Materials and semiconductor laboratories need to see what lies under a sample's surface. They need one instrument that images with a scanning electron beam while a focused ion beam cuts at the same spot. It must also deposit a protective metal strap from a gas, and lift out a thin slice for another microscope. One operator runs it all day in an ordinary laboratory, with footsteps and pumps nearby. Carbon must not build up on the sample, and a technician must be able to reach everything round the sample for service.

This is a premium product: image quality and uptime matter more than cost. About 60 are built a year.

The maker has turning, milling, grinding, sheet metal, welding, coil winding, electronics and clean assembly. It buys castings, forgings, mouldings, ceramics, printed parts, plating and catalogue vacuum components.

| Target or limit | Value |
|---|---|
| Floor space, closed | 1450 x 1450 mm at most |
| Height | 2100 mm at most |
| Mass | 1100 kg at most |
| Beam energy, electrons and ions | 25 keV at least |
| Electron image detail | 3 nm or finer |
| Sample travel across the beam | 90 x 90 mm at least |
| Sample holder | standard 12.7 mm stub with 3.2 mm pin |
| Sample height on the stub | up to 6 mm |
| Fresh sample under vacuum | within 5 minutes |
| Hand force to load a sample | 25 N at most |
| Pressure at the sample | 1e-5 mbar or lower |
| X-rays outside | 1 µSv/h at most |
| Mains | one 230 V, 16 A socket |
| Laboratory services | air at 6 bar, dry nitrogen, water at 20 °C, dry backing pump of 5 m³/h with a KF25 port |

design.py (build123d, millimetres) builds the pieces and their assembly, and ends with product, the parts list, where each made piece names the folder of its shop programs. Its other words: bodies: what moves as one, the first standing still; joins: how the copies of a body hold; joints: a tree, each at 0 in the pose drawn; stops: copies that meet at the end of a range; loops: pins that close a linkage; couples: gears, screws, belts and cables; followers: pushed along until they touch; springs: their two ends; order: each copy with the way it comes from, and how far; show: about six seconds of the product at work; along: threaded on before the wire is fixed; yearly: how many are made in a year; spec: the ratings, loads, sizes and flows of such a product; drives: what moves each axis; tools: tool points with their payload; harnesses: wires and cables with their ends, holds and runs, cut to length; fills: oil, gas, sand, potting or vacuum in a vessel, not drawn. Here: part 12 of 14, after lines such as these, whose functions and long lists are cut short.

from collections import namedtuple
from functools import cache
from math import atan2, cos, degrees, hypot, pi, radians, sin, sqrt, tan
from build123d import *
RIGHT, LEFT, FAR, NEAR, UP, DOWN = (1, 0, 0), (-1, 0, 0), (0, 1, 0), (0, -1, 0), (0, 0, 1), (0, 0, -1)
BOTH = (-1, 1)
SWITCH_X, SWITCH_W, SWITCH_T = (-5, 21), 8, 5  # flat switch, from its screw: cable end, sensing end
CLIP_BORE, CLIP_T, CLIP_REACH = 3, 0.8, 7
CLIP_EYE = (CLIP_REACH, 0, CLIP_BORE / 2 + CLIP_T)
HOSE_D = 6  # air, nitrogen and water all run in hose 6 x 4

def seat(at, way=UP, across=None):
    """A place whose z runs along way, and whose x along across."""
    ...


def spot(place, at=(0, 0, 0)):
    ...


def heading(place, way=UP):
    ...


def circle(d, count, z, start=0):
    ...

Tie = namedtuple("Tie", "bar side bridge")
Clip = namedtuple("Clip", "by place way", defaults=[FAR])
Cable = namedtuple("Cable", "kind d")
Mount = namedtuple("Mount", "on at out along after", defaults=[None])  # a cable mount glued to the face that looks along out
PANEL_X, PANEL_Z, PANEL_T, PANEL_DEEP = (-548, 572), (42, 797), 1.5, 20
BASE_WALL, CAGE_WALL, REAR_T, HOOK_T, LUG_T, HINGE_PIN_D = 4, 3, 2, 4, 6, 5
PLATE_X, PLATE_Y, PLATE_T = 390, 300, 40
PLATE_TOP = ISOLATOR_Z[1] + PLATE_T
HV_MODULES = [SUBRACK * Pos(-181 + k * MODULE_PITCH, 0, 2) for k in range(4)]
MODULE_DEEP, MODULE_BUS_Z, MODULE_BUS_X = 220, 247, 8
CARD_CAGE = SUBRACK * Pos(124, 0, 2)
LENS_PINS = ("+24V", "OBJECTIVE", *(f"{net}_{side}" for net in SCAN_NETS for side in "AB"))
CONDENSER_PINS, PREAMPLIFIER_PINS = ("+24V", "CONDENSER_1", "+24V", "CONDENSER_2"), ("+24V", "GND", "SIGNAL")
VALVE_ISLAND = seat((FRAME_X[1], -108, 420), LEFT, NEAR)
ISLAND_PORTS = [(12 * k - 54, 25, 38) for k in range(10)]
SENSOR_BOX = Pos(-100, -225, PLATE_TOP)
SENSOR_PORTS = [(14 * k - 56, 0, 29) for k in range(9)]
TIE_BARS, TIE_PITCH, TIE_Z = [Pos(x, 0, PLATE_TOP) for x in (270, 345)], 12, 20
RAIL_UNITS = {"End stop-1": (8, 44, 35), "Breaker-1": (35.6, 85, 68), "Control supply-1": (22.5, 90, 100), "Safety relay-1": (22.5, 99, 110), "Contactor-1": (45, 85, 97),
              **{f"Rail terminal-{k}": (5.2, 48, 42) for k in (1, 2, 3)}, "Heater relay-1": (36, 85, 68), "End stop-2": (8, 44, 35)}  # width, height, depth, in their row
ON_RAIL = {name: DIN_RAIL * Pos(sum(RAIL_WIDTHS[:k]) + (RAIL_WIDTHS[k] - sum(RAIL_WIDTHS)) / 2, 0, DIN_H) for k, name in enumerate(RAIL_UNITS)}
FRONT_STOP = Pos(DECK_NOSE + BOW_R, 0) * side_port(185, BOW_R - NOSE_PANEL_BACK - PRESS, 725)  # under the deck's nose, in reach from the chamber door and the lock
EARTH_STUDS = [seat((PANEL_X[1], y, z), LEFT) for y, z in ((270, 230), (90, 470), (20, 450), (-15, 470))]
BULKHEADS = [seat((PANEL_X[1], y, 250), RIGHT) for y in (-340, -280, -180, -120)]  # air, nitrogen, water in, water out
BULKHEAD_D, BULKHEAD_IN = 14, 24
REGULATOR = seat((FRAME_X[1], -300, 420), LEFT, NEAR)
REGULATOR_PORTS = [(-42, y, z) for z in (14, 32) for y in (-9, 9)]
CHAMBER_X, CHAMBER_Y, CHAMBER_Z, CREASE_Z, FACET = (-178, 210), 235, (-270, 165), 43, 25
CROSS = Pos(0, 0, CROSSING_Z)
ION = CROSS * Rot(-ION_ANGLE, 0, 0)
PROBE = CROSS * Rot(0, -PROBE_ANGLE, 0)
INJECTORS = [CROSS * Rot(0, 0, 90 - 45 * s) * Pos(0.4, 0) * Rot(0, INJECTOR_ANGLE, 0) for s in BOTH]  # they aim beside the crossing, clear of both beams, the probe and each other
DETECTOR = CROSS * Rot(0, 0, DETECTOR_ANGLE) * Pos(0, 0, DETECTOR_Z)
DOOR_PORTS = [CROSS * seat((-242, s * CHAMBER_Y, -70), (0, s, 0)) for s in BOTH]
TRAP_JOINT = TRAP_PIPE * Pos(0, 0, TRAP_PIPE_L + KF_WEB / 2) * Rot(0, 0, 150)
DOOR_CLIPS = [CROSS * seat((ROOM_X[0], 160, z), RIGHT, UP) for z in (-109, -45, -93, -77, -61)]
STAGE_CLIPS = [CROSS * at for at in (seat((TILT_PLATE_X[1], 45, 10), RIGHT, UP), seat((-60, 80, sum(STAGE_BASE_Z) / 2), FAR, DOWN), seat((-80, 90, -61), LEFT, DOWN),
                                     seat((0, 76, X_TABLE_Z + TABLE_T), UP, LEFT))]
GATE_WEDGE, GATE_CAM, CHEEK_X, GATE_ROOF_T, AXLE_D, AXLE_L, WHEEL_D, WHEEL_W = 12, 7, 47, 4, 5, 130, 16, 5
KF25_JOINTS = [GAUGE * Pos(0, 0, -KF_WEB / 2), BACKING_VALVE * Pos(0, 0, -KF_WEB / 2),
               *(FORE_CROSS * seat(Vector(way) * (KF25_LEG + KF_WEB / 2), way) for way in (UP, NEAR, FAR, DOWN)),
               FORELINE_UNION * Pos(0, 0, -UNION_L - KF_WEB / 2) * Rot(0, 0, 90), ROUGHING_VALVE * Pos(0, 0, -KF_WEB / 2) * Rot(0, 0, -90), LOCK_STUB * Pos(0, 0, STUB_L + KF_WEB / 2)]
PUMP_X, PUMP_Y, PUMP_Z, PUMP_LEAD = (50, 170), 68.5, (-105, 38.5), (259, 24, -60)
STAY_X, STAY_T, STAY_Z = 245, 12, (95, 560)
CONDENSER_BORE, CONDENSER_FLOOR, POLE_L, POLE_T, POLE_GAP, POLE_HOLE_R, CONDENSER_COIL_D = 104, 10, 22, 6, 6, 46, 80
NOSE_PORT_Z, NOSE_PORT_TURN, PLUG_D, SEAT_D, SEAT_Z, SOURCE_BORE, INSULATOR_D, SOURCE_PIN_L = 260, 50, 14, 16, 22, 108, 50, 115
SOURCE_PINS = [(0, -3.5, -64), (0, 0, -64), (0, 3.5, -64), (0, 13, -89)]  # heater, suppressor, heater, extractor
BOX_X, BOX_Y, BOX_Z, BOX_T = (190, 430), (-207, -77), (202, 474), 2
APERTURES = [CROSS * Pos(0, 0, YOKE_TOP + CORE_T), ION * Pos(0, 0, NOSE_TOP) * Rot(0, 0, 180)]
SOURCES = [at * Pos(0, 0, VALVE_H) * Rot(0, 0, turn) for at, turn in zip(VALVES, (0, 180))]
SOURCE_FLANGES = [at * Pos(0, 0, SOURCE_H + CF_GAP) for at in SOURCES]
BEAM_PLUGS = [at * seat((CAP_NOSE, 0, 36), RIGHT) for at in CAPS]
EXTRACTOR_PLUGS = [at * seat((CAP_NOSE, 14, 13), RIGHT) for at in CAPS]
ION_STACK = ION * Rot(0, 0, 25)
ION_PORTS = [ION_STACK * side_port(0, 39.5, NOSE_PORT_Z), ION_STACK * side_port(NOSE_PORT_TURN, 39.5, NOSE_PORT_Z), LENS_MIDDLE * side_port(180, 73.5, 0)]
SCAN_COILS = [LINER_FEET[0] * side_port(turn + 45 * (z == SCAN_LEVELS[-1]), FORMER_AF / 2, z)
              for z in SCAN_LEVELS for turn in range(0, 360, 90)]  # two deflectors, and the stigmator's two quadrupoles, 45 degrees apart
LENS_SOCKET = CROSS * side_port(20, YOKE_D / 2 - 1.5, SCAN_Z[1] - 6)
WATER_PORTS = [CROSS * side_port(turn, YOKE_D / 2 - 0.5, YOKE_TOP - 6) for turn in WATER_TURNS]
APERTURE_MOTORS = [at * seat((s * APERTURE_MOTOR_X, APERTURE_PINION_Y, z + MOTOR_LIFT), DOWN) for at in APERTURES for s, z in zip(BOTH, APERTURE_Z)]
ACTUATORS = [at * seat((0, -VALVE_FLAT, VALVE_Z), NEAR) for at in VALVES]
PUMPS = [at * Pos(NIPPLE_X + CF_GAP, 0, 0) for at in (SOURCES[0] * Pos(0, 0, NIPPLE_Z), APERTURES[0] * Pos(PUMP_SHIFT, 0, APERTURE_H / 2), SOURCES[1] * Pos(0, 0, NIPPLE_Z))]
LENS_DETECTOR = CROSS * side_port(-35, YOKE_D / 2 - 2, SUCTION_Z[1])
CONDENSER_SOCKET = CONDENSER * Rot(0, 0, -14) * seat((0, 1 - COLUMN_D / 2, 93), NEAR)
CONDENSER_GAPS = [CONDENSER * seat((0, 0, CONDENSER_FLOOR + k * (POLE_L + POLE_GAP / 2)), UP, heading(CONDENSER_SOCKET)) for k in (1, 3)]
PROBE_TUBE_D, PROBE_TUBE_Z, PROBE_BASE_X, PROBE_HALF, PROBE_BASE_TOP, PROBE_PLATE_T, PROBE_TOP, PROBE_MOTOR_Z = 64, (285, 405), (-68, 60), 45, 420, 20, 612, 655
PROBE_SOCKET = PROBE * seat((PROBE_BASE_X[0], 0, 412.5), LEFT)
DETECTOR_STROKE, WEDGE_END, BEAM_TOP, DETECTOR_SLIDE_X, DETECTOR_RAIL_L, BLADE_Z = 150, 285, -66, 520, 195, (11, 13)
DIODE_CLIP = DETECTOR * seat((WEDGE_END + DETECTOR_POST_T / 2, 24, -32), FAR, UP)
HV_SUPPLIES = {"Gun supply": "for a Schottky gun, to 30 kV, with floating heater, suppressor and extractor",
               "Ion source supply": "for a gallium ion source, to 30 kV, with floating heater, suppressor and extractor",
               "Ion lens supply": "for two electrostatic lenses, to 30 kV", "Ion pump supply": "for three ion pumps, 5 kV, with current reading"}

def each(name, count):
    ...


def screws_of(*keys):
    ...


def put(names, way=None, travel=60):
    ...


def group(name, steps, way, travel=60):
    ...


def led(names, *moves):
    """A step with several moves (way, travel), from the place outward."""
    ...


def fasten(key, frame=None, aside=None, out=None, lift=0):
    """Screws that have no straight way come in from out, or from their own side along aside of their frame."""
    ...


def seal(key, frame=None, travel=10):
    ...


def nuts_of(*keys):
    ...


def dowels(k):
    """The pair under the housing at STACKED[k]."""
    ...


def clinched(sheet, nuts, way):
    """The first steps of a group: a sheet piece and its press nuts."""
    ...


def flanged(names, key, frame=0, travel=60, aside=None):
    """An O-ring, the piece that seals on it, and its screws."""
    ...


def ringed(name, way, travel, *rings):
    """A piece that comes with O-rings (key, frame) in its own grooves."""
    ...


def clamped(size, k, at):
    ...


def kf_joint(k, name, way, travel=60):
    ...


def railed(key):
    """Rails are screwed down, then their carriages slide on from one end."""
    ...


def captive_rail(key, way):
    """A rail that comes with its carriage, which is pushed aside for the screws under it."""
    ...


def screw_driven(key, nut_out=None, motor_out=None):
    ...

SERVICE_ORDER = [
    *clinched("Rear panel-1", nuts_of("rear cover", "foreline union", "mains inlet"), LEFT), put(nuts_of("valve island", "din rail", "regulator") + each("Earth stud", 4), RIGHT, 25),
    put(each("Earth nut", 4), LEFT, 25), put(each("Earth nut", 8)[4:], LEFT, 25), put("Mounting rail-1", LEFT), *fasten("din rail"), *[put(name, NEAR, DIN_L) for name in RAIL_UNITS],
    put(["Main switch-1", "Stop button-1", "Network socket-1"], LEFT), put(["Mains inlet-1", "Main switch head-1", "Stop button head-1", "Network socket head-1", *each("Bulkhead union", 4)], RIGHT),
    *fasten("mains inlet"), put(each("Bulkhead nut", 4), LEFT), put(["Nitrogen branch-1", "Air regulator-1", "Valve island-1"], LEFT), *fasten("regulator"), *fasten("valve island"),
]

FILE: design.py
COVER_ORDER = [
    *group("nose panel", [*clinched("Nose panel-1", nuts_of("nose panel"), LEFT), put("Stop button-2", heading(FRONT_STOP, DOWN)), put("Stop button head-2", heading(FRONT_STOP))], LEFT),
    *fasten("nose panel"),
    *group("front deck", [put("Front deck-1"), put(each("Deck insert", 4), DOWN)], LEFT, 900), *fasten("front deck", aside=FAR),
    put("Door catch-1", FAR), *fasten("door catch"), put("Guard switch-1", UP), *fasten("bay switch"), put("Stay pillar-1", DOWN, 20),
    *group("bay door", [put("Bay door-1"), put("Stay bracket-1", NEAR), put("Switch magnet-1", NEAR), put("Door stay-1", UP, 10), put("Shoulder screw-1", UP, 15)], FAR),
    put("Hinge pin-1", DOWN, 24), put("Hinge pin-2", UP), led("Shoulder screw-2", (DOWN, 15), (NEAR, 30), (LEFT, 420), (FAR, 150)),
    *group("rear deck", [put("Rear deck-1"), put(each("Deck insert", 6)[4:], DOWN)], RIGHT, 450), *fasten("rear deck", aside=FAR), *fasten("deck seam"),
    *group("rear cover", [put("Rear cover-1"), put("Cover cheek-1", NEAR), put("Cover cheek-2", FAR)], RIGHT), *fasten("rear cover"),
    {"put": ["Side panel-1"], "path": [[0, 0, 6], [0, -60, 0]]}, {"put": ["Bay front panel-1", "Bay rear panel-1"], "path": [[0, 0, 6], [0, 60, 0]]}, *fasten("panel"),
]
CHAMBER_ORDER = [
    put(each("Pedestal", 4), UP),
    *group("chamber", [put("Chamber-1"), put(["ISO160 ring-1", "ISO160 seal-1"], DOWN), put(["Turbo case-1", "Turbo rotor-1"], DOWN), *fasten("turbo", aside=FAR),
                       put(["Ball bush-1", "Ball bush-2"], LEFT, 160), put(["Ball bush-3", "Ball bush-4"], LEFT, 80), *fasten("ball bush"),
                       *flanged("Vent valve-1", "vent valve"), put("Guard switch-2", DOWN), *fasten("door switch")], UP, 300),
    *fasten("chamber"),
    *flanged("Port blank-1", "blank", 0), *flanged("Small blank-1", "small port", 0), *flanged("Electron detector-1", "small port", 1, 160),
    put("Cable clip-11", FAR), *fasten("heater clip"), *flanged("Chamber camera-1", "camera port"), *flanged("Port stub-1", "port stub", 0), *kf_joint(1, "Chamber gauge-1", RIGHT),
    *kf_joint(2, "Angle valve-1", RIGHT), *kf_joint(3, "Foreline cross-1", DOWN), *kf_joint(4, "Angle valve-2", NEAR), *kf_joint(5, "Pirani gauge-1", FAR),
    *kf_joint(6, "Foreline hose-1", DOWN, 30), *group("services", SERVICE_ORDER, RIGHT, 130), *fasten("rear panel"), *kf_joint(7, "Foreline union-1", RIGHT), *fasten("foreline union"),
]
TABLE_ORDER = [
    put("Stage base-1"), put("Glass scale-1", UP), put("Cable clip-7", FAR), *fasten("z clip"), *railed("y"),
    *group("y table", [put("Y table-1"), put("Stop pin-3", UP), put("Glass scale-2", NEAR), put("Read head-1", DOWN), *fasten("y head"), put("Cable clip-8", LEFT), *fasten("y clip")], UP),
    *fasten("y carriage"), *screw_driven("y"), *railed("x"),
    *group("x table", [put("X table-1"), put("Stop pin-4", UP), put("Read head-2", DOWN), *fasten("x head"), put("Cable clip-9", UP), *fasten("x clip")], UP), *fasten("x carriage"), *screw_driven("x"),
    put(["Spin motor-1", "Spin motor shaft-1"], FAR), *fasten("spin motor"), put(["Spin bearing outer-1", "Spin bearing inner-1"], NEAR), *fasten("spin bearing"),
    put("Spin worm-1", NEAR), *fasten("spin worm"), put("Spin wheel-1", UP), *group("platen", [put("Platen-1"), put("Index dowel-1", DOWN)], UP), *fasten("platen"),
    put("Limit switch-3", UP), *fasten("spin switch"),
]
TRAP_ORDER = [
    *seal("trap pipe"), *group("trap pipe", [put("Trap pipe-1"), put("Trap flange-1", RIGHT)], LEFT), *fasten("trap pipe"), put(["KF40 ring-1", "KF40 seal-1"], LEFT),
    *group("trap", [put("Trap vessel-1"), put("Trap floor-1", DOWN), put("Trap stub-1", RIGHT), *seal("trap lid"),
                    *group("nitrogen can", [put("Can cover-1"), put("Can neck-1", UP), put("Trap lid-1", UP), put("Nitrogen can-1", DOWN), put("Finger boss-1", RIGHT)], UP, 130),
                    put("Trap clip-1", FAR), put("Trap clip-2", NEAR), *fasten("trap clip"), put("Cold finger-1", RIGHT)], LEFT, 250),
    *clamped(40, 1, TRAP_JOINT), put("Trap cap-1", UP), put("Cold shield-1", RIGHT, 110), *fasten("cold shield"),
]

STAGE_ORDER = [
    put("Chamber door-1"), put("Switch magnet-2", DOWN), *TRAP_ORDER, put(["Tilt bearing outer-1", "Tilt bearing inner-1"], RIGHT), *fasten("tilt bearing"), put("Tilt wheel-1", RIGHT),
    *group("tilt drive", [put("Worm bracket-1"), put("Worm bush-1", NEAR), put("Limit switch-1", DOWN), *fasten("tilt switch"),
                          *group("tilt motor", [put(["Tilt motor-1", "Tilt motor shaft-1"]), put("Tilt worm-1", NEAR), *fasten("tilt worm")], FAR, 120), *fasten("tilt motor")], RIGHT),
    *fasten("worm bracket"), put(each("Stop post", 2) + each("Cable clip", 5), RIGHT), *fasten("door clip"),
    *group("tilt plate", [put("Tilt plate-1"), put([*each("Stop pin", 2), "Limit switch-2", "Cable clip-6"], RIGHT), *fasten("z switch"), *fasten("tilt clip")], RIGHT), *fasten("tilt plate"),
    *railed("z"), *group("z slide", [put("Z slide-1"), put("Trip block-1", LEFT), *fasten("trip block")], RIGHT), *fasten("z carriage"),
    *screw_driven("z"), *group("tables", TABLE_ORDER, RIGHT, 100), *fasten("stage base"),
    put("Sample carrier-1", UP), put("Ball plunger-1", FAR, 15), put("Ball plunger-2", NEAR, 15), put("Sample stub-1", UP), *fasten("stub"), put(each("Door rod", 2), RIGHT), *fasten("door rod"),
]
DOOR_ORDER = [
    put("Door seal-1", LEFT), *group("door", STAGE_ORDER, LEFT, 450), put(each("Door buffer", 2), RIGHT, 15), put(each("Rod washer", 2), RIGHT, 15), *fasten("rod washer"), put("Door handle-1", LEFT), *fasten("door handle"),
    *flanged("Port blank-2", "blank", 1), *flanged("Stage feedthrough-1", "blank", 2),
]
GATE_ORDER = [
    put("Gate trolley-1"), put(each("Gate spring", 2), UP), *group("gate leaf", [put("Gate-1"), put(each("PEEK bush", 4)[2:], UP), put("Slit seal-3", FAR)], UP),
    put(each("Gate wheel", 4), NEAR), put(each("Gate axle", 2), RIGHT, AXLE_L),
]
LOCK_ORDER = [
    *group("gate valve", [put("Gate housing-1"), put("Slit seal-1", FAR),
                          *group("gate", [put("Gate bonnet-1"), *seal("gate rod"), put(["Gate cylinder-1", "Gate rod-1"], DOWN), *fasten("gate cylinder"),
                                          put("Gate switch-1", NEAR), put("Gate switch-2", FAR), put("Bonnet seal-1", UP),
                                          put("Gate stem-1", UP), *group("gate plate", GATE_ORDER, UP)], DOWN, 130), *fasten("bonnet")], NEAR),
    *fasten("gate housing"), put("Slit seal-2", NEAR),
    *group("lock", [put("Lock body-1"), *flanged("Port stub-2", "port stub", 1), *flanged(["Arm drive-1", "Arm drive shaft-1"], "arm drive", aside=RIGHT), put("Arm pinion-1", UP), *fasten("arm pinion", out=UP, lift=9),
                    *flanged("Vent valve-2", "vent valve", 1), put(each("Arm sensor", 2), DOWN), put("Guard switch-3", LEFT), *fasten("lid switch"), *captive_rail("arm", UP),
                    *group("arm", [put("Transfer arm-1"), put(["Switch magnet-4", "Switch magnet-5"], DOWN), put("Arm rack-1", LEFT), *fasten("arm rack", out=UP)], UP), *fasten("arm carriage")], NEAR),
    *fasten("lock body"), put(["KF25 ring-8", "KF25 seal-8"], LEFT, 20), put(["KF25 ring-9", "KF25 seal-9"], DOWN, 20), {"put": ["Lock hose-1"], "in_place": "threaded"},
    *clamped(25, 8, KF25_JOINTS[7]), *clamped(25, 9, KF25_JOINTS[8]),
    put("Lid seal-1", UP), put("Hinge bar-1", UP), *fasten("hinge bar"), *group("lid", [put("Lock lid-1"), put("Switch magnet-3", DOWN)], UP),
    put(each("Lid washer", 2), UP), put("Hinge pin-3", LEFT), put("Hinge pin-4", RIGHT),
    put(["Cover post-1", "Cover post-2"], LEFT), put(["Cover post-3", "Cover post-4"], RIGHT), *fasten("cover post"),
    *group("left cover", clinched("Left lock cover-1", nuts_of("skirt")[:2], UP), LEFT), *group("right cover", clinched("Right lock cover-1", nuts_of("skirt")[2:], UP), RIGHT),
    put(["Left wing-1", "Right wing-1"], UP), *fasten("wing"),
    {"group": "skirt", "steps": [put("Skirt screen-1"), put("Left skirt-1", LEFT), put("Right skirt-1", RIGHT)]}, led("@skirt", (DOWN, 10), (NEAR, 480)), *fasten("skirt"),
]


def aperture_order(k):
    at, pair = APERTURES[k], (2 * k + 1, 2 * k + 2)
    up, down, out = heading(at), heading(at, DOWN), heading(at, NEAR)
    steps = [dowels(k), *flanged(f"Aperture housing-{k + 1}", "aperture housing", k), *seal("aperture rod", 2 * k), *seal("aperture rod", 2 * k + 1)]
    for n in pair:
        steps += group(f"aperture rod {n}", [put(f"Aperture rod-{n}"), put(f"Aperture strip-{n}", up), *fasten("aperture strip", n - 1)], out, 110)
    case = [put(f"Aperture bracket-{k + 1}")]
    for n in pair:
        case += [put([f"Aperture motor-{n}", f"Aperture motor shaft-{n}"], up), *fasten("aperture motor", n - 1, lift=50), put(f"Aperture pinion-{n}", down), *fasten("aperture pinion", n - 1, lift=25)]
    case += [put(f"Gear cover-{k + 1}", down), *fasten("gear cover", k)]
    steps += [*group(f"aperture drive {k + 1}", case, out), *fasten("aperture bracket", k), *fasten("bracket lug", k)]
    for n in pair:
        steps += group(f"eccentric {n}", [put(f"Aperture eccentric-{n}"), put(f"Key ball-{n}", heading(at, RIGHT))], heading(at, LEFT), 45)
    return [*steps, *fasten("eccentric", k), put(f"Lock knob-{k + 1}", up, 15), put([f"Aperture rack-{n}" for n in pair], out), put(f"Rack guide-{k + 1}", out), *fasten("rack guide", k)]


def source_order(k, emitter, nipple, *shield):
    n, up, side = k + 1, heading(SOURCES[k]), heading(SOURCES[k], RIGHT)
    down, out = heading(SOURCES[k], DOWN), heading(ACTUATORS[k])
    valve = [put([f"Valve actuator-{n}", f"Valve stem-{n}"]), put(f"Valve plug-{n}", heading(ACTUATORS[k], DOWN)), put(f"Key ball-{4 + n}", heading(ACTUATORS[k], RIGHT)), *seal("valve plug", k)]
    brazed = [put(f"Source insulator-{n}"), put(f"Insulator sleeve-{n}", down, 100), put(each("Source pin", 4 * n)[4 * k:], up, 120)]
    module = [put(f"Source flange-{n}"), *group(f"source feedthrough {n}", brazed, up, 120), put(emitter, down), put(f"Extractor-{n}", down),
              *(step for j in range(3) for step in fasten("extractor", 3 * k + j))]
    chamber = [put(f"Source chamber-{n}"), put(nipple, side), put([f"Anode-{n}", *shield], up, 150)]
    return [dowels(4 + k), *group(f"valve housing {n}", [put(f"Valve housing-{n}"), put(f"Index dowel-{n + 1}", up), put(f"Valve seat-{n}", up), *seal("liner head", 1 + k)], up), *fasten("valve housing", k),
            *seal("actuator", k), *group(f"column valve {n}", valve, out, 110), *fasten("actuator", k, RIGHT),
            dowels(6 + k), put(f"CF40 gasket-{3 + n}", up), *group(f"source chamber {n}", chamber, up), *fasten("source chamber", k, FAR),
            put(f"Source gasket-{n}", up), *group(f"source {n}", module, up, 110), *fasten("source flange", k),
            *ringed(f"Source collar-{n}", up, 60, ("collar", k)), *fasten("collar", k), *flanged(f"Source cap-{n}", "cap", k)]


def pump_order(k):
    side = heading(PUMPS[k], RIGHT)
    return [put(f"CF40 gasket-{k + 1}", side), put(f"Ion pump-{k + 1}", side), *fasten("pump", k, RIGHT), put(f"Pump shield-{k + 1}", heading(PUMPS[k]), 155), *fasten("pump shield", k)]


ION_UP, ION_DOWN = heading(ION), heading(ION, DOWN)
ION_OBJECTIVE_ORDER = [
    *group("objective centre", [put("Objective centre-1"), put("Lens spacer-1", ION_DOWN, 80), put("Lens rod-1", ION_UP)], ION_UP, 270), put("Lens retainer-1", ION_UP, 200),
    *group("objective snout", [put("Objective snout-1"), put("Rod screen-1", ION_UP)], ION_UP, 270), put("Rod guide-1", ION_UP),
]
ION_CONDENSER_ORDER = [put(name, ION_UP, 40) for name in ("Lens electrode-1", "Lens spacer-2", "Lens centre-1", "Lens spacer-3", "Lens electrode-2")]


def sleeve_order(k, sleeve, electrodes, *more):
    return [*group(f"ion sleeve {k}", [put(sleeve), put(electrodes, ION_UP), *more], ION_UP, 260), put(f"Shield tube-{k}", ION_UP, 200)]


LENS_ORDER = [
    *seal("objective"), *group("yoke", [put("Objective yoke-1"), put("Pole tip-1", DOWN)], UP, 200), *fasten("objective"),
    *ringed("Gap ring-1", UP, 170, ("gap ring", 0), ("core", 0)), *fasten("gap ring", lift=170), put("Objective coil-1", UP, 170), *seal("inner water"), *seal("outer water"),
    *group("core", [put("Objective core-1"), put("PEEK bush-1", DOWN)], UP, 260), *fasten("core"), *ringed("Liner foot-1", UP, 200, ("foot face", 0), ("liner foot", 0)), put("Liner tube-1", UP, 200),
    *group("scan coils", [put("Scan former-1"), *[put(f"Scan coil-{k}", heading(at)) for k, at in enumerate(SCAN_COILS, 1)]], UP, 200),
    *ringed("Liner gland-1", UP, 80, ("gland", 0), ("liner head", 0)), put("PEEK bush-2", UP), put("Suction tube-1", UP, 280),
    put("Lens socket-1", heading(LENS_SOCKET)), *seal("lens detector", 0, 70),
    *[put(f"Water fitting-{k}", heading(at)) for k, at in enumerate(WATER_PORTS, 1)],
    *seal("ion nose"), *group("ion nose", [put("Ion nose-1"), put("Nose cone-1", ION_DOWN)], ION_UP, 220), *fasten("ion nose", aside=RIGHT, lift=64), *ION_OBJECTIVE_ORDER,
    *sleeve_order(1, "Octopole sleeve-1", each("Octopole rod", 8)), *sleeve_order(2, "Octopole sleeve-2", each("Octopole rod", 16)[8:]),
    *sleeve_order(3, "Deflector sleeve-1", each("Blanker plate", 2), put("Faraday cup-1", ION_DOWN)),
    *ringed("Nose feedthrough-1", heading(ION_PORTS[0]), 40, ("ion port", 0)), *ringed("Deflector feedthrough-1", heading(ION_PORTS[1]), 40, ("ion port", 1)),
]
COLUMN_ORDER = [
    *aperture_order(0), dowels(2), *flanged("Condenser housing-1", "condenser"), *seal("liner foot", 1, 120), put("Liner tube-2", UP, 120),
    *[put(name, UP, 130) for k in (1, 2) for name in (f"Condenser pole-{2 * k - 1}", f"Pole spacer-{k}", f"Condenser coil-{k}", f"Condenser pole-{2 * k}")],
    put("Condenser socket-1", heading(CONDENSER_SOCKET)), *source_order(0, "Electron emitter-1", "Pump nipple-1", "Gun shield-1"), {"put": ["Heater jacket-1"], "in_place": "wound"},
    *aperture_order(1), dowels(3), *flanged("Ion lens housing-1", "ion lens"), *ION_CONDENSER_ORDER, *ringed("Lens feedthrough-1", RIGHT, 70, ("ion port", 2)),
    *seal("valve housing"), *source_order(1, "Ion emitter-1", "Pump nipple-3"), *flanged("Small blank-2", "pump port", 1),
    *seal("pump port", 0), *group("manifold", [put("Pump manifold-1"), put("Pump nipple-2", RIGHT), *ringed("Bypass valve-1", UP, 60, ("bypass valve", 0))], RIGHT), *fasten("pump port", 0, RIGHT),
    *seal("bypass foot"), {"group": "bypass", "steps": [put("Bypass block-1"), *seal("bypass block"), *seal("bypass head"), put("Bypass pipe-1", DOWN)]}, led("@bypass", (UP, 7.5), (NEAR, 150)),
    *fasten("bypass block"), *seal("bypass plug"), *fasten("bypass plug"), *fasten("column earth"),
    *pump_order(1), *pump_order(0), *pump_order(2), put("Pump stay-1", RIGHT, 200), *fasten("pump stay"), *fasten("stayed pump"), put(each("Beam plug", 2) + each("Extractor plug", 2), RIGHT),
    *fasten("gun earth"), *fasten("fill plug"),
]
AMPLIFIER_ORDER = [
    put("Preamplifier-1", UP), *fasten("preamplifier"), put("Tray bearer-1", NEAR), *fasten("tray bearer"), put("Tray gusset-1", RIGHT), *fasten("tray gusset"),
    {"group": "tray", "steps": [*clinched("Amplifier tray-1", nuts_of("box outlet"), UP), led(nuts_of("tray lip"), (FAR, 8), (DOWN, 30)), *fasten("tray lip")]},
    led("@tray", (UP, 25), (NEAR, 200)), put("Lens detector-1", heading(LENS_DETECTOR), 90),
    {"group": "case", "steps": [put("Amplifier case-1"), *[led(nuts, (FAR, 8), (way, 25), (NEAR, 40)) for nuts, way in ((nuts_of("amplifier lid")[:4], DOWN), (nuts_of("amplifier lid")[4:], UP))],
                                *[led(nuts_of("box plug")[k:k + 2], (RIGHT, 8), (NEAR, 80)) for k in (2, 0)], put(each("Standoff", 4), FAR, 15)]}, led("@case", (UP, 3), (NEAR, 150)),
    *fasten("amplifier case", out=NEAR, lift=30), put("Column board-1", NEAR, 140), *fasten("column board"),
    put(each("Box plug", 2), NEAR), *fasten("box plug"), put("Box outlet-1", DOWN, 30), *fasten("box outlet"),
    *group("amplifier lid", clinched("Amplifier lid-1", nuts_of("lid strap"), FAR), NEAR), *fasten("amplifier lid"), put("Lid strap-1", NEAR), *fasten("lid strap"),
]
PROBE_UP, PROBE_DOWN, OUTWARD = heading(PROBE), heading(PROBE, DOWN), heading(DETECTOR, RIGHT)
PROBE_ORDER = [
    *seal("probe port"),
    *group("probe", [
        put("Probe port-1"), put("Probe bellows-1", PROBE_UP),
        *group("probe sleeve", [put("Probe sleeve-1"), put("Probe collar-1", PROBE_UP, 230), put("Probe nose-1", PROBE_DOWN), put("Probe gland-1", PROBE_UP),
                                put("Stem bush-1", PROBE_DOWN), put("Stem bush-2", PROBE_UP)], PROBE_UP, 350),
        put("Probe tube-1", PROBE_UP, 340), *fasten("probe tube", aside=RIGHT), put("Probe base-1", PROBE_UP, 220), *fasten("probe base"),
        put("Limit switch-4", PROBE_UP), *fasten("probe x switch"),
        *railed("probe x"), *group("probe x plate", [put("Probe X plate-1"), put("Stop pin-5", PROBE_DOWN)], PROBE_UP, 200),
        *fasten("probe x carriage"), *screw_driven("probe x"), put("Limit switch-5", PROBE_UP), *fasten("probe y switch"),
        *railed("probe y"), *group("probe y plate", [put("Probe Y plate-1"), put("Stop pin-6", PROBE_DOWN)], PROBE_UP, 170),
        *fasten("probe y carriage"), *screw_driven("probe y", motor_out=heading(PROBE, LEFT)),
        *group("probe slide", [put("Probe slide-1"), put("Stop pin-7", FAR)], PROBE_UP, 110), *fasten("probe sleeve"),
        *group("probe mast", [put("Probe mast-1"), *railed("probe z"), put("Limit switch-6", NEAR), *fasten("probe z switch")], FAR, 80),
        *fasten("probe mast"),
        *fasten("probe z carriage"), *screw_driven("probe z"), put("Probe hood-1", NEAR), *fasten("probe hood"),
        put("Probe shaft-1", PROBE_UP, 600), put("Probe needle-1", PROBE_DOWN), *flanged("Probe motor holder-1", "probe motor holder"), put("Probe coupling-1", PROBE_UP),
        put(["Probe turn motor-1", "Probe turn shaft-1"], PROBE_UP), *fasten("probe coupling"), put("Probe socket-1", heading(PROBE_SOCKET)), *fasten("probe socket")], PROBE_UP, 230),
    *fasten("probe port", aside=FAR, lift=60),
]


def injector_order(k):
    n, up, down = k + 1, heading(INJECTORS[k]), heading(INJECTORS[k], DOWN)
    crucible = [put(f"Crucible-{n}"), put(f"Crucible heater-{n}", up, 100), *seal("gas stem", k, 50), put(f"Stem bush-{n + 2}", down)]
    injector = [put([f"Gas valve-{n}", f"Gas valve rod-{n}"]), put(f"Gas stem-{n}", down), *group(f"crucible {n}", crucible, down, 130), put(f"Depth nut-{n}", up),
                put([f"Injector cylinder-{n}", f"Injector rod-{n}"], up), put(f"Injector spring-{n}", down, 140), put(f"Injector body-{n}", down, 190), *fasten("injector cylinder", k),
                *seal("crucible", k, 60), *group(f"needle {n}", [put(f"Gas needle-{n}"), put(f"Gas seat-{n}", up)], down)]
    return [*seal("injector", k), *group(f"injector {n}", injector, up, 220), *fasten("injector", k)]


INJECTOR_ORDER = injector_order(0) + injector_order(1)
DETECTOR_ORDER = [
    *seal("detector wedge"),
    *group("detector", [put("Detector flange-1"), put("Detector wedge-1", OUTWARD), put("Detector bellows-1", OUTWARD),
                        *group("detector shaft", [put("Detector shaft-1"), put("Detector collar-1", OUTWARD)], OUTWARD, 330), put("Detector blade-1", heading(DETECTOR, LEFT)), *fasten("detector blade"),
                        put("Detector diode-1", DOWN), *ringed("Diode feedthrough-1", OUTWARD, 20, ("diode port", 0))], OUTWARD, 130), *fasten("detector wedge"),
    *group("detector drive", [put("Detector beam-1"), put(["Detector post-1", "Detector wall-1", "Limit switch-7", "Limit switch-8"], UP), *fasten("detector beam"), *fasten("detector wall"),
                              *fasten("detector switch"), put("Cable clip-10", heading(DIODE_CLIP)), *fasten("diode clip"), *captive_rail("detector", UP),
                              *group("detector slide", [put("Detector slide-1"), put("Stop pin-8", DOWN)], UP), *fasten("detector carriage"), *screw_driven("detector", UP, UP)], OUTWARD, 260),
    *fasten("detector post", aside=FAR), *fasten("detector collar", out=UP),
    *group("sleeve", [put("Detector sleeve-1"), put("Sleeve end-1", OUTWARD)], OUTWARD, 380), *fasten("sleeve"),
]

# Either stop button drops the safety relay, and this the contactor. Inlet, terminals, gun and amplifier box each have an earth stud of their own on the rear panel.
# Supplies: 230 V 7 A to the rack supply, and from it 48 V 9 A for the turbo pump and 24 V 40 A for all else.
# For a bake-out the controller closes the heater relay, which feeds the jacket and the ion pumps' heaters (230 V 2.2 A) from the contactor.
# High voltage supplies: 1 electron gun, 2 ion source, 3 ion lenses, 4 ion pumps. The scan board feeds them, 1 to 3 through its interlock relay; the imaging board sets and reads them over RS-485.
# The computer, which stands apart, reaches the controller through the network socket, and the imaging board through the controller's second port.
# The imaging board generates both beams' scans and digitises the three detectors and the camera in step with them.
# Electron beam: imaging board, scan board (objective, scan and stigmator coils), column board (condensers). Ion beam: imaging board, deflection board (16 octopole rods, blanker, Faraday cup).
# In-lens video: lens detector, preamplifier, column board, scan board, imaging board.
# The controller in the card cage drives the steppers (stage 5, probe 3, detector, arm; 1.5 A each at most), the five gear motors, the fan and the valve island.
# It also starts and watches the turbo pump over RS-485, and heats the injectors' crucibles. Air at 6 bar goes from the valve island to each cylinder and valve.
# The sensor box on the floating plate works the two vent valves (24 V 0.1 A each) and reports the switches of chamber door, lock lid, arm and gate to the controller;
# the bay door's switch and both gauges go to it directly. An open door or lid, or bad vacuum, cuts the high voltages and shuts the column valves.
# The regulator feeds the valve island and the three levelling valves. Nitrogen at 0.2 bar goes to both vent valves, water at 1 l/min through the turbo pump and then the objective lens.
def end(on, place, at=(0, 0, 0), out=UP, by="mould"):
    return {"on": on, "by": by, "at": spot(place, at), "out": heading(place, out)}


def tied(tie, d):
    return {"tie": f"Tie bar-{tie.bar}", "at": spot(TIE_BARS[tie.bar - 1], (tie.side * (REAR_T + d) / 2, tie.bridge * TIE_PITCH, TIE_Z)), "along": list(DOWN)}


def mounted(mount, d):
    return {"by": "glue", "on": mount.on, "at": spot(seat(mount.at, mount.out, mount.along), (0, 0, d / 2)), "along": list(mount.along), **({"after": mount.after} if mount.after else {})}


def clipped(clip, d):
    return {"by": clip.by, "at": spot(clip.place, CLIP_EYE), "along": heading(clip.place, clip.way)}


def led_along(d, length, points):
    """The holds and the run through points. Each Tie, Mount or Clip among them parts the run, and length gives the stretches."""
    lengths, holds = iter(length if isinstance(length, list) else [length]), {}
    run = ["a", next(lengths)]
    for point in points:
        if isinstance(point, (Tie, Mount, Clip)):
            name, hold = {Tie: ("tie", tied), Mount: (f"mount{len(holds) + 1}", mounted), Clip: ("clip", clipped)}[type(point)]
            holds[name] = hold(point, d)
            run += [name, next(lengths)]
        else:
            run.append(list(point))
    return {"holds": holds}, [*run, "b"]


def lead(name, kind, d, start, finish, length, *points):
    """A ready-made cable or hose between two units."""
    holds, run = led_along(d, length, points)
    return {"name": name, "ends": {"a": start, "b": finish}, "after": "@fan", **holds, "runs": [run], "cables": [{"kind": kind, "d": d, "from": "a", "to": "b"}]}


def wired(name, start, finish, wires, length, *points, **cover):
    """Single wires (net, size and colour, amps) from pin to pin of two ends."""
    holds, run = led_along(5, length, points)
    return {"name": name, "ends": {"a": start, "b": finish}, "after": "@fan", **holds, "runs": [{"via": run, **cover}],
            "wires": [[net, f"a.{pin}", f"b.{pin}", *wire] for pin, (net, *wire) in enumerate(wires, 1)]}


def cored(name, kind, d, start, finish, nets, length, *points, colours=None):
    """A cable with a core for each of nets, from pin to pin."""
    harness = lead(name, kind, d, start, finish, length, *points)
    harness["cables"][0]["cores"] = [[net, str(pin), str(pin), colour, AMPS.get(net, 0.05)] for pin, (net, colour) in enumerate(zip(nets, colours or CORE_COLOURS), 1)]
    return harness


def fed(name, cable, d, start, finish, length, *points):
    """The cable of a motor, valve, heater or switch, with its cores."""
    kind, cores, amps = cable
    harness = lead(name, kind, d, start, finish, length, *points)
    harness["cables"][0]["cores"] = [[f"{name} {core}", str(pin), str(pin), colour, amps] for pin, (core, colour) in enumerate(zip(cores, CORE_COLOURS), 1)]
    return harness


def loom(name, after, place, ends, runs, branches, holds=None, **dress):
    """From several ends to the end "main", whose pins they take in turn. branches: for each end its nets, and their wire or Cable. The runs' points are measured from place."""
    wires, cables, taken = [], [], 0
    for to, (nets, stock) in branches.items():
        pins = [(net, str(taken + pin), str(pin), CORE_COLOURS[pin - 1], AMPS.get(net.split()[-1], 0.05)) for pin, net in enumerate(nets, 1)]
        if isinstance(stock, Cable):
            cables.append({**stock._asdict(), "from": "main", "to": to, "cores": [list(core) for core in pins]})
        else:
            wires += [[net, f"main.{a}", f"{to}.{b}", f"{stock} {colour}", amps] for net, a, b, colour, amps in pins]
        taken += len(nets)
    return {"name": name, "after": after, "ends": ends, "holds": holds or {}, "wires": wires, "cables": cables,
            "runs": [{"via": [step if isinstance(step, (str, int)) else spot(place, step) for step in run], **dress} for run in runs]}


def breakout(place, at, way):
    return {"at": spot(place, at), "along": heading(place, way)}


def cups(on, place, z, d, count):
    """The solder cups of a round socket, on a circle at its inner face."""
    return {**end(on, place, (0, 0, z), DOWN, "solder"), "pins": {str(pin): spot(place, at) for pin, at in enumerate(circle(d, count, z), 1)}}


def board_end(board, socket):
    return {"board": f"{board} board-1", "ref": f"J{socket}"}


def box_loom(name, socket, on, place, pitch, nets, length, *points):
    """From the column board to the solder cups of a socket in the case."""
    return loom(name, screws_of("box outlet")[-1], CROSS, {"main": board_end("Column", socket), "case": clamp_end(on, place, (0, 0, 0), DOWN, pitch, "solder")},
                [["main", length, *points, "case"]], {"case": (nets, Cable(f"grey flexible control cable {len(nets)}x0.25", 6 if len(nets) > 4 else 4.5))})


def condenser_loom(k, length, *points):
    """A condenser coil's leads, to a pair of the socket's solder cups."""
    ends = {"main": cups("Condenser socket-1", CONDENSER_SOCKET * Pos(0, 1.2 * BOTH[k - 1]), -10, 2.4, 2),
            "coil": end(f"Condenser coil-{k}", CONDENSER_GAPS[k - 1], (CONDENSER_COIL_D / 2, 0, -10), RIGHT, "lead")}
    return loom(f"Condenser coil {k}", f"Condenser coil-{k}", CONDENSER_GAPS[k - 1], ends, [["coil", length, *points, "main"]], {"coil": (CONDENSER_PINS[2 * k - 2:2 * k], "AWG26 PTFE")})


def source_loom(name, k, pin, plug, place, nets, length, *points):
    """Under a source's cap: from its pins to a high voltage plug."""
    x, y, z = SOURCE_PINS[pin]
    ends = {"main": clamp_end(f"Source pin-{4 * k + pin + 1}", SOURCE_FLANGES[k] * Pos(x, y, z + SOURCE_PIN_L) * Rot(0, 0, 90), (0, 0, 0), UP, 3.5, "solder"),
            "plug": cups(f"{plug} plug-{k + 1}", place, -14, 6, len(nets))}
    return loom(name, f"Source collar-{k + 1}", SOURCE_FLANGES[k], ends, [["main", length, *points, "plug"]], {"plug": ([f"{name} {net}" for net in nets], "AWG22 silicone")})


def clamp_end(on, place, at, out, pitch, by="ferrule"):
    return {**end(on, place, at, out, by), "row": heading(place, RIGHT), "pitch": pitch}


def rail_end(name, side, pitch, x=0, level=0.55):
    """The terminals on top (side 1) or underneath (-1) of a unit on the rail."""
    _, high, deep = RAIL_UNITS[name]
    return clamp_end(name, ON_RAIL[name], (x, side * high / 2, round(level * deep)), (0, side, 0), pitch)


def stud_end(k, way):
    return {"on": f"Earth nut-{k}", "by": "ring M6", "at": spot(EARTH_STUDS[k - 1], (0, 0, REAR_T + 5.2)), "out": list(way), "row": list(LEFT)}


def switch_end(name, place, by="mould"):
    return end(name, place, (SWITCH_X[0], 0, SWITCH_T / 2), LEFT, by)


def sensor_end(k):
    return end("Sensor box-1", SENSOR_BOX, SENSOR_PORTS[k])


def air_end(k):
    return end("Air regulator-1", REGULATOR, REGULATOR_PORTS[k], LEFT, "fitting")


def bulkhead_end(k):
    return end(f"Bulkhead union-{k}", BULKHEADS[k - 1], (0, 0, -BULKHEAD_IN), DOWN, "fitting")


def side_end(on, place, y, z):
    """A hose's fitting that points along y."""
    return end(on, Pos(place.position), (0, y, z), (0, y / abs(y), 0), "fitting")


def taped(on, at, way, **when):
    """A strip of polyimide tape."""
    return {"tape": {"by": "tape", "on": on, "at": spot(CROSS, at), "along": list(way), **when}}


def stage_harness(name, k, motor, sensors, runs, holds=None):
    """A motor's wires and those of the sensors on the same body: through a clip there, in a free loop to clip k on the door, and on to the feedthrough."""
    clips = {"door": k, **({"clip": k + 4} if k else {})}
    holds = {**{hold: clipped(Clip(f"Cable clip-{n + 1}", (DOOR_CLIPS + STAGE_CLIPS)[n]), CLIP_BORE) for hold, n in clips.items()}, **(holds or {})}
    units = {"motor": motor, **sensors}
    return loom(name, "Sample stub-1", CROSS, {**units, "main": stage_end(*STAGE_PINS[k])}, runs,
                {unit: ([f"{name} {unit} {net}" for net in UNIT_NETS[unit]], STAGE_WIRES[unit]) for unit in units}, holds)


def module_end(k, z, x=0):
    return end(f"{list(HV_SUPPLIES)[k - 1]}-1", HV_MODULES[k - 1], (x, -MODULE_DEEP, z), NEAR)


def bus_end(k, side):
    return module_end(k, MODULE_BUS_Z, side * MODULE_BUS_X)


def control_end(k, by="mould"):
    return end("Motor controller-1", CARD_CAGE, (15 - 26 * (k % 3), -200, 235 - 30 * (k // 3)), NEAR, by)


def island_end(k):
    return end("Valve island-1", VALVE_ISLAND, ISLAND_PORTS[k], FAR, "fitting")


def stage_end(x, y):
    return {**end("Stage feedthrough-1", DOOR_PORTS[1], (x, y, 0), DOWN, "solder"), "row": list(RIGHT), "pitch": 1.4}


def probe_end(z, way=FAR):
    return end("Probe socket-1", PROBE * seat((PROBE_BASE_X[0] - 13, 0, z), way), (0, 0, 8))


def aperture_end(k):
    return end(f"Aperture motor-{k}", APERTURE_MOTORS[k - 1], (0, 0, -50), DOWN)


def far_wall(x, z):
    return Mount("Chamber-1", (x, CHAMBER_Y, z), FAR, RIGHT)


def on_roof(y):
    """Keeps a cable off the column's ion pump, which is baked."""
    return Mount("Chamber-1", spot(CROSS, (CHAMBER_X[1] - 15, y, CHAMBER_Z[1])), UP, RIGHT)


def on_beam(y):
    return Mount("Detector beam-1", spot(DETECTOR, (450, y, BEAM_TOP)), UP, heading(DETECTOR, LEFT), "@detector drive")


def on_case(x, z, way):
    """On the amplifier box's back, clear of the lower ion pump."""
    return Mount("Amplifier case-1", (x, BOX_Y[1], z), FAR, way)


def on_stay(z):
    return Mount("Pump stay-1", (CHAMBER_X[1] + 15, PUMP_Y + PANEL_T + STAY_T, z), FAR, RIGHT)


def plate_notch(y):
    return Mount("Floating plate-1", (0, y, PLATE_TOP - PLATE_T / 2), RIGHT, DOWN)


def along(place, *points):
    return [spot(place, p) for p in points]


def pump_end(k):
    return end(f"Ion pump-{k}", PUMPS[k - 1], (PUMP_LEAD[0], 0, PUMP_LEAD[2]), DOWN)


def pump_heater_end(k, side):
    return end(f"Ion pump-{k}", PUMPS[k - 1], (PUMP_X[side > 0], -52, 15), (side, 0, 0))


def bake_end(k):
    return end("Heater relay-1", ON_RAIL["Heater relay-1"], (11 * k, -RAIL_UNITS["Heater relay-1"][1] / 2, 37), NEAR)


MOTOR_LEAD, SENSOR_LEAD, HEATER_LEAD = "black flexible motor cable", "grey flexible sensor cable", "white silicone mains cable"
HOSE, BUS_CABLE = Cable("blue PU hose 6x4", HOSE_D), Cable("violet flexible screened cable 3x0.14", 3.5)
MAINS, EARTH = [("L", "1.5 mm2 brown", 8), ("N", "1.5 mm2 blue", 8)], [("PE", "2.5 mm2 green-yellow")]
UNIT_NETS = {"motor": ("A+", "A-", "B+", "B-"), "switch": ("24V", "0V", "OUT"), "head": ("+5V", "0V", "A", "B", "LIMIT")}
STAGE_WIRES = {"motor": "AWG26 PTFE flex", "switch": "AWG30 PTFE flex", "head": "AWG30 PTFE flex"}  # loose fine wires bear the flexing, and trap no gas
STEPPER_CABLE, ENCODER_CABLE = (MOTOR_LEAD, UNIT_NETS["motor"], 1), (MOTOR_LEAD, ("M+", "M-", "+5V", "0V", "A", "B"), 0.15)
PAIR_CABLE, SWITCH_CABLE, HEATER_CABLE = (SENSOR_LEAD, ("+24V", "return"), 0.15), (SENSOR_LEAD, UNIT_NETS["switch"], 0.05), (SENSOR_LEAD, ("+24V", "return", "couple+", "couple-"), 0.35)
STAGE_PINS = [(-2, 12), (-2, -12), (-4, 6), (-4, 0), (-4, -6)]
AMPS = {"L": 8, "N": 8, "+24V": 2.5, "GND": 2.5, "BEAM_24V": 2.5, "OBJECTIVE": 2.5, "COLUMN_24V": 1.4, "ION_24V": 0.5, "DETECTOR_24V": 0.15, "CONDENSER_1": 0.6, "CONDENSER_2": 0.6, **dict.fromkeys(LENS_PINS[2:], 0.25),
        **dict.fromkeys(UNIT_NETS["motor"], 1)}
CORE_COLOURS = ("white", "brown", "green", "yellow", "grey", "pink", "blue", "red", "black", "violet", "grey-pink", "red-blue", "white-green", "brown-green",
                "white-yellow", "yellow-brown", "white-grey", "grey-brown", "white-pink")
LENS_SIDE, DEFLECTOR_SIDE = CROSS * seat((0, 0, 0), UP, heading(LENS_SOCKET)), ION_STACK * Rot(0, 0, NOSE_PORT_TURN)
DEFLECTORS = [("lower", "Octopole sleeve-1", "Octopole rod-1", 8), ("upper", "Octopole sleeve-2", "Octopole rod-9", 8), ("blanker", "Deflector sleeve-1", "Blanker plate-1", 2)]
SPARE_TURN = [(10, 14, 256), (-2, 19, 262), (9, 18, 270), (20, 4, 262)]  # the slack lies along the wall, clear of the beam
HARNESSES = [
    lead("Gun", "grey silicone high voltage cable", 18, end("Beam plug-1", BEAM_PLUGS[0], (0, 0, 48)), module_end(1, 60), [1240, 1050],
         (205, -5, 1836), (267, -20, 1788), (310, -35, 1714), (340, -40, 1600), (378, -40, 1470), (375, -40, 1200), Tie(2, -1, -6), (310, -70, 560), (230, -70, 390), (-60, -60, 362), (-169, 80, 362)),
    lead("Gun extractor", "grey silicone high voltage cable", 14, end("Extractor plug-1", EXTRACTOR_PLUGS[0], (0, 0, 48)), module_end(1, 130), [1220, 935],
         (200, 18, 1808), (262, 25, 1768), (300, 32, 1700), (332, 35, 1590), (372, 35, 1470), (370, 10, 1200), Tie(1, 1, -3), (280, -45, 600), (210, -50, 450), (-60, -30, 432), (-169, 100, 432)),
    lead("Ion source", "grey silicone high voltage cable", 18, end("Beam plug-2", BEAM_PLUGS[1], (0, 0, 48)), module_end(2, 60), [1135, 890],
         (260, 530, 1534), (400, 470, 1440), (410, 300, 1200), (350, 140, 950), Tie(2, -1, 10), (310, 80, 520), (200, 60, 375), (0, 60, 362), (-107, 130, 362)),
    lead("Ion extractor", "grey silicone high voltage cable", 14, end("Extractor plug-2", EXTRACTOR_PLUGS[1], (0, 0, 48)), module_end(2, 130), [1035, 775],
         (240, 535, 1490), (320, 500, 1380), (330, 320, 1170), (300, 150, 950), Tie(1, 1, 10), (270, 90, 560), (180, 75, 445), (0, 75, 432), (-107, 140, 432)),
    lead("Gun pump", "white silicone high voltage cable", 6, pump_end(1), module_end(4, 230), [900, 530], (395, 25, 1500), (400, 30, 1200), Tie(2, -1, 5), (280, 120, 660), (120, 105, 585), (25, 135, 545)),
    lead("Column pump", "red silicone high voltage cable", 6, pump_end(2), module_end(4, 205), [630, 585], (430, 0, 1220), (365, 10, 1000), Tie(2, -1, 3), (290, 110, 630), (120, 95, 565), (25, 125, 520)),
    lead("Ion source pump", "red silicone high voltage cable", 6, pump_end(3), module_end(4, 180), [730, 620], (357, 220, 1240), (330, 100, 950), Tie(2, -1, 7), (285, 100, 600), (120, 88, 545), (25, 118, 495)),
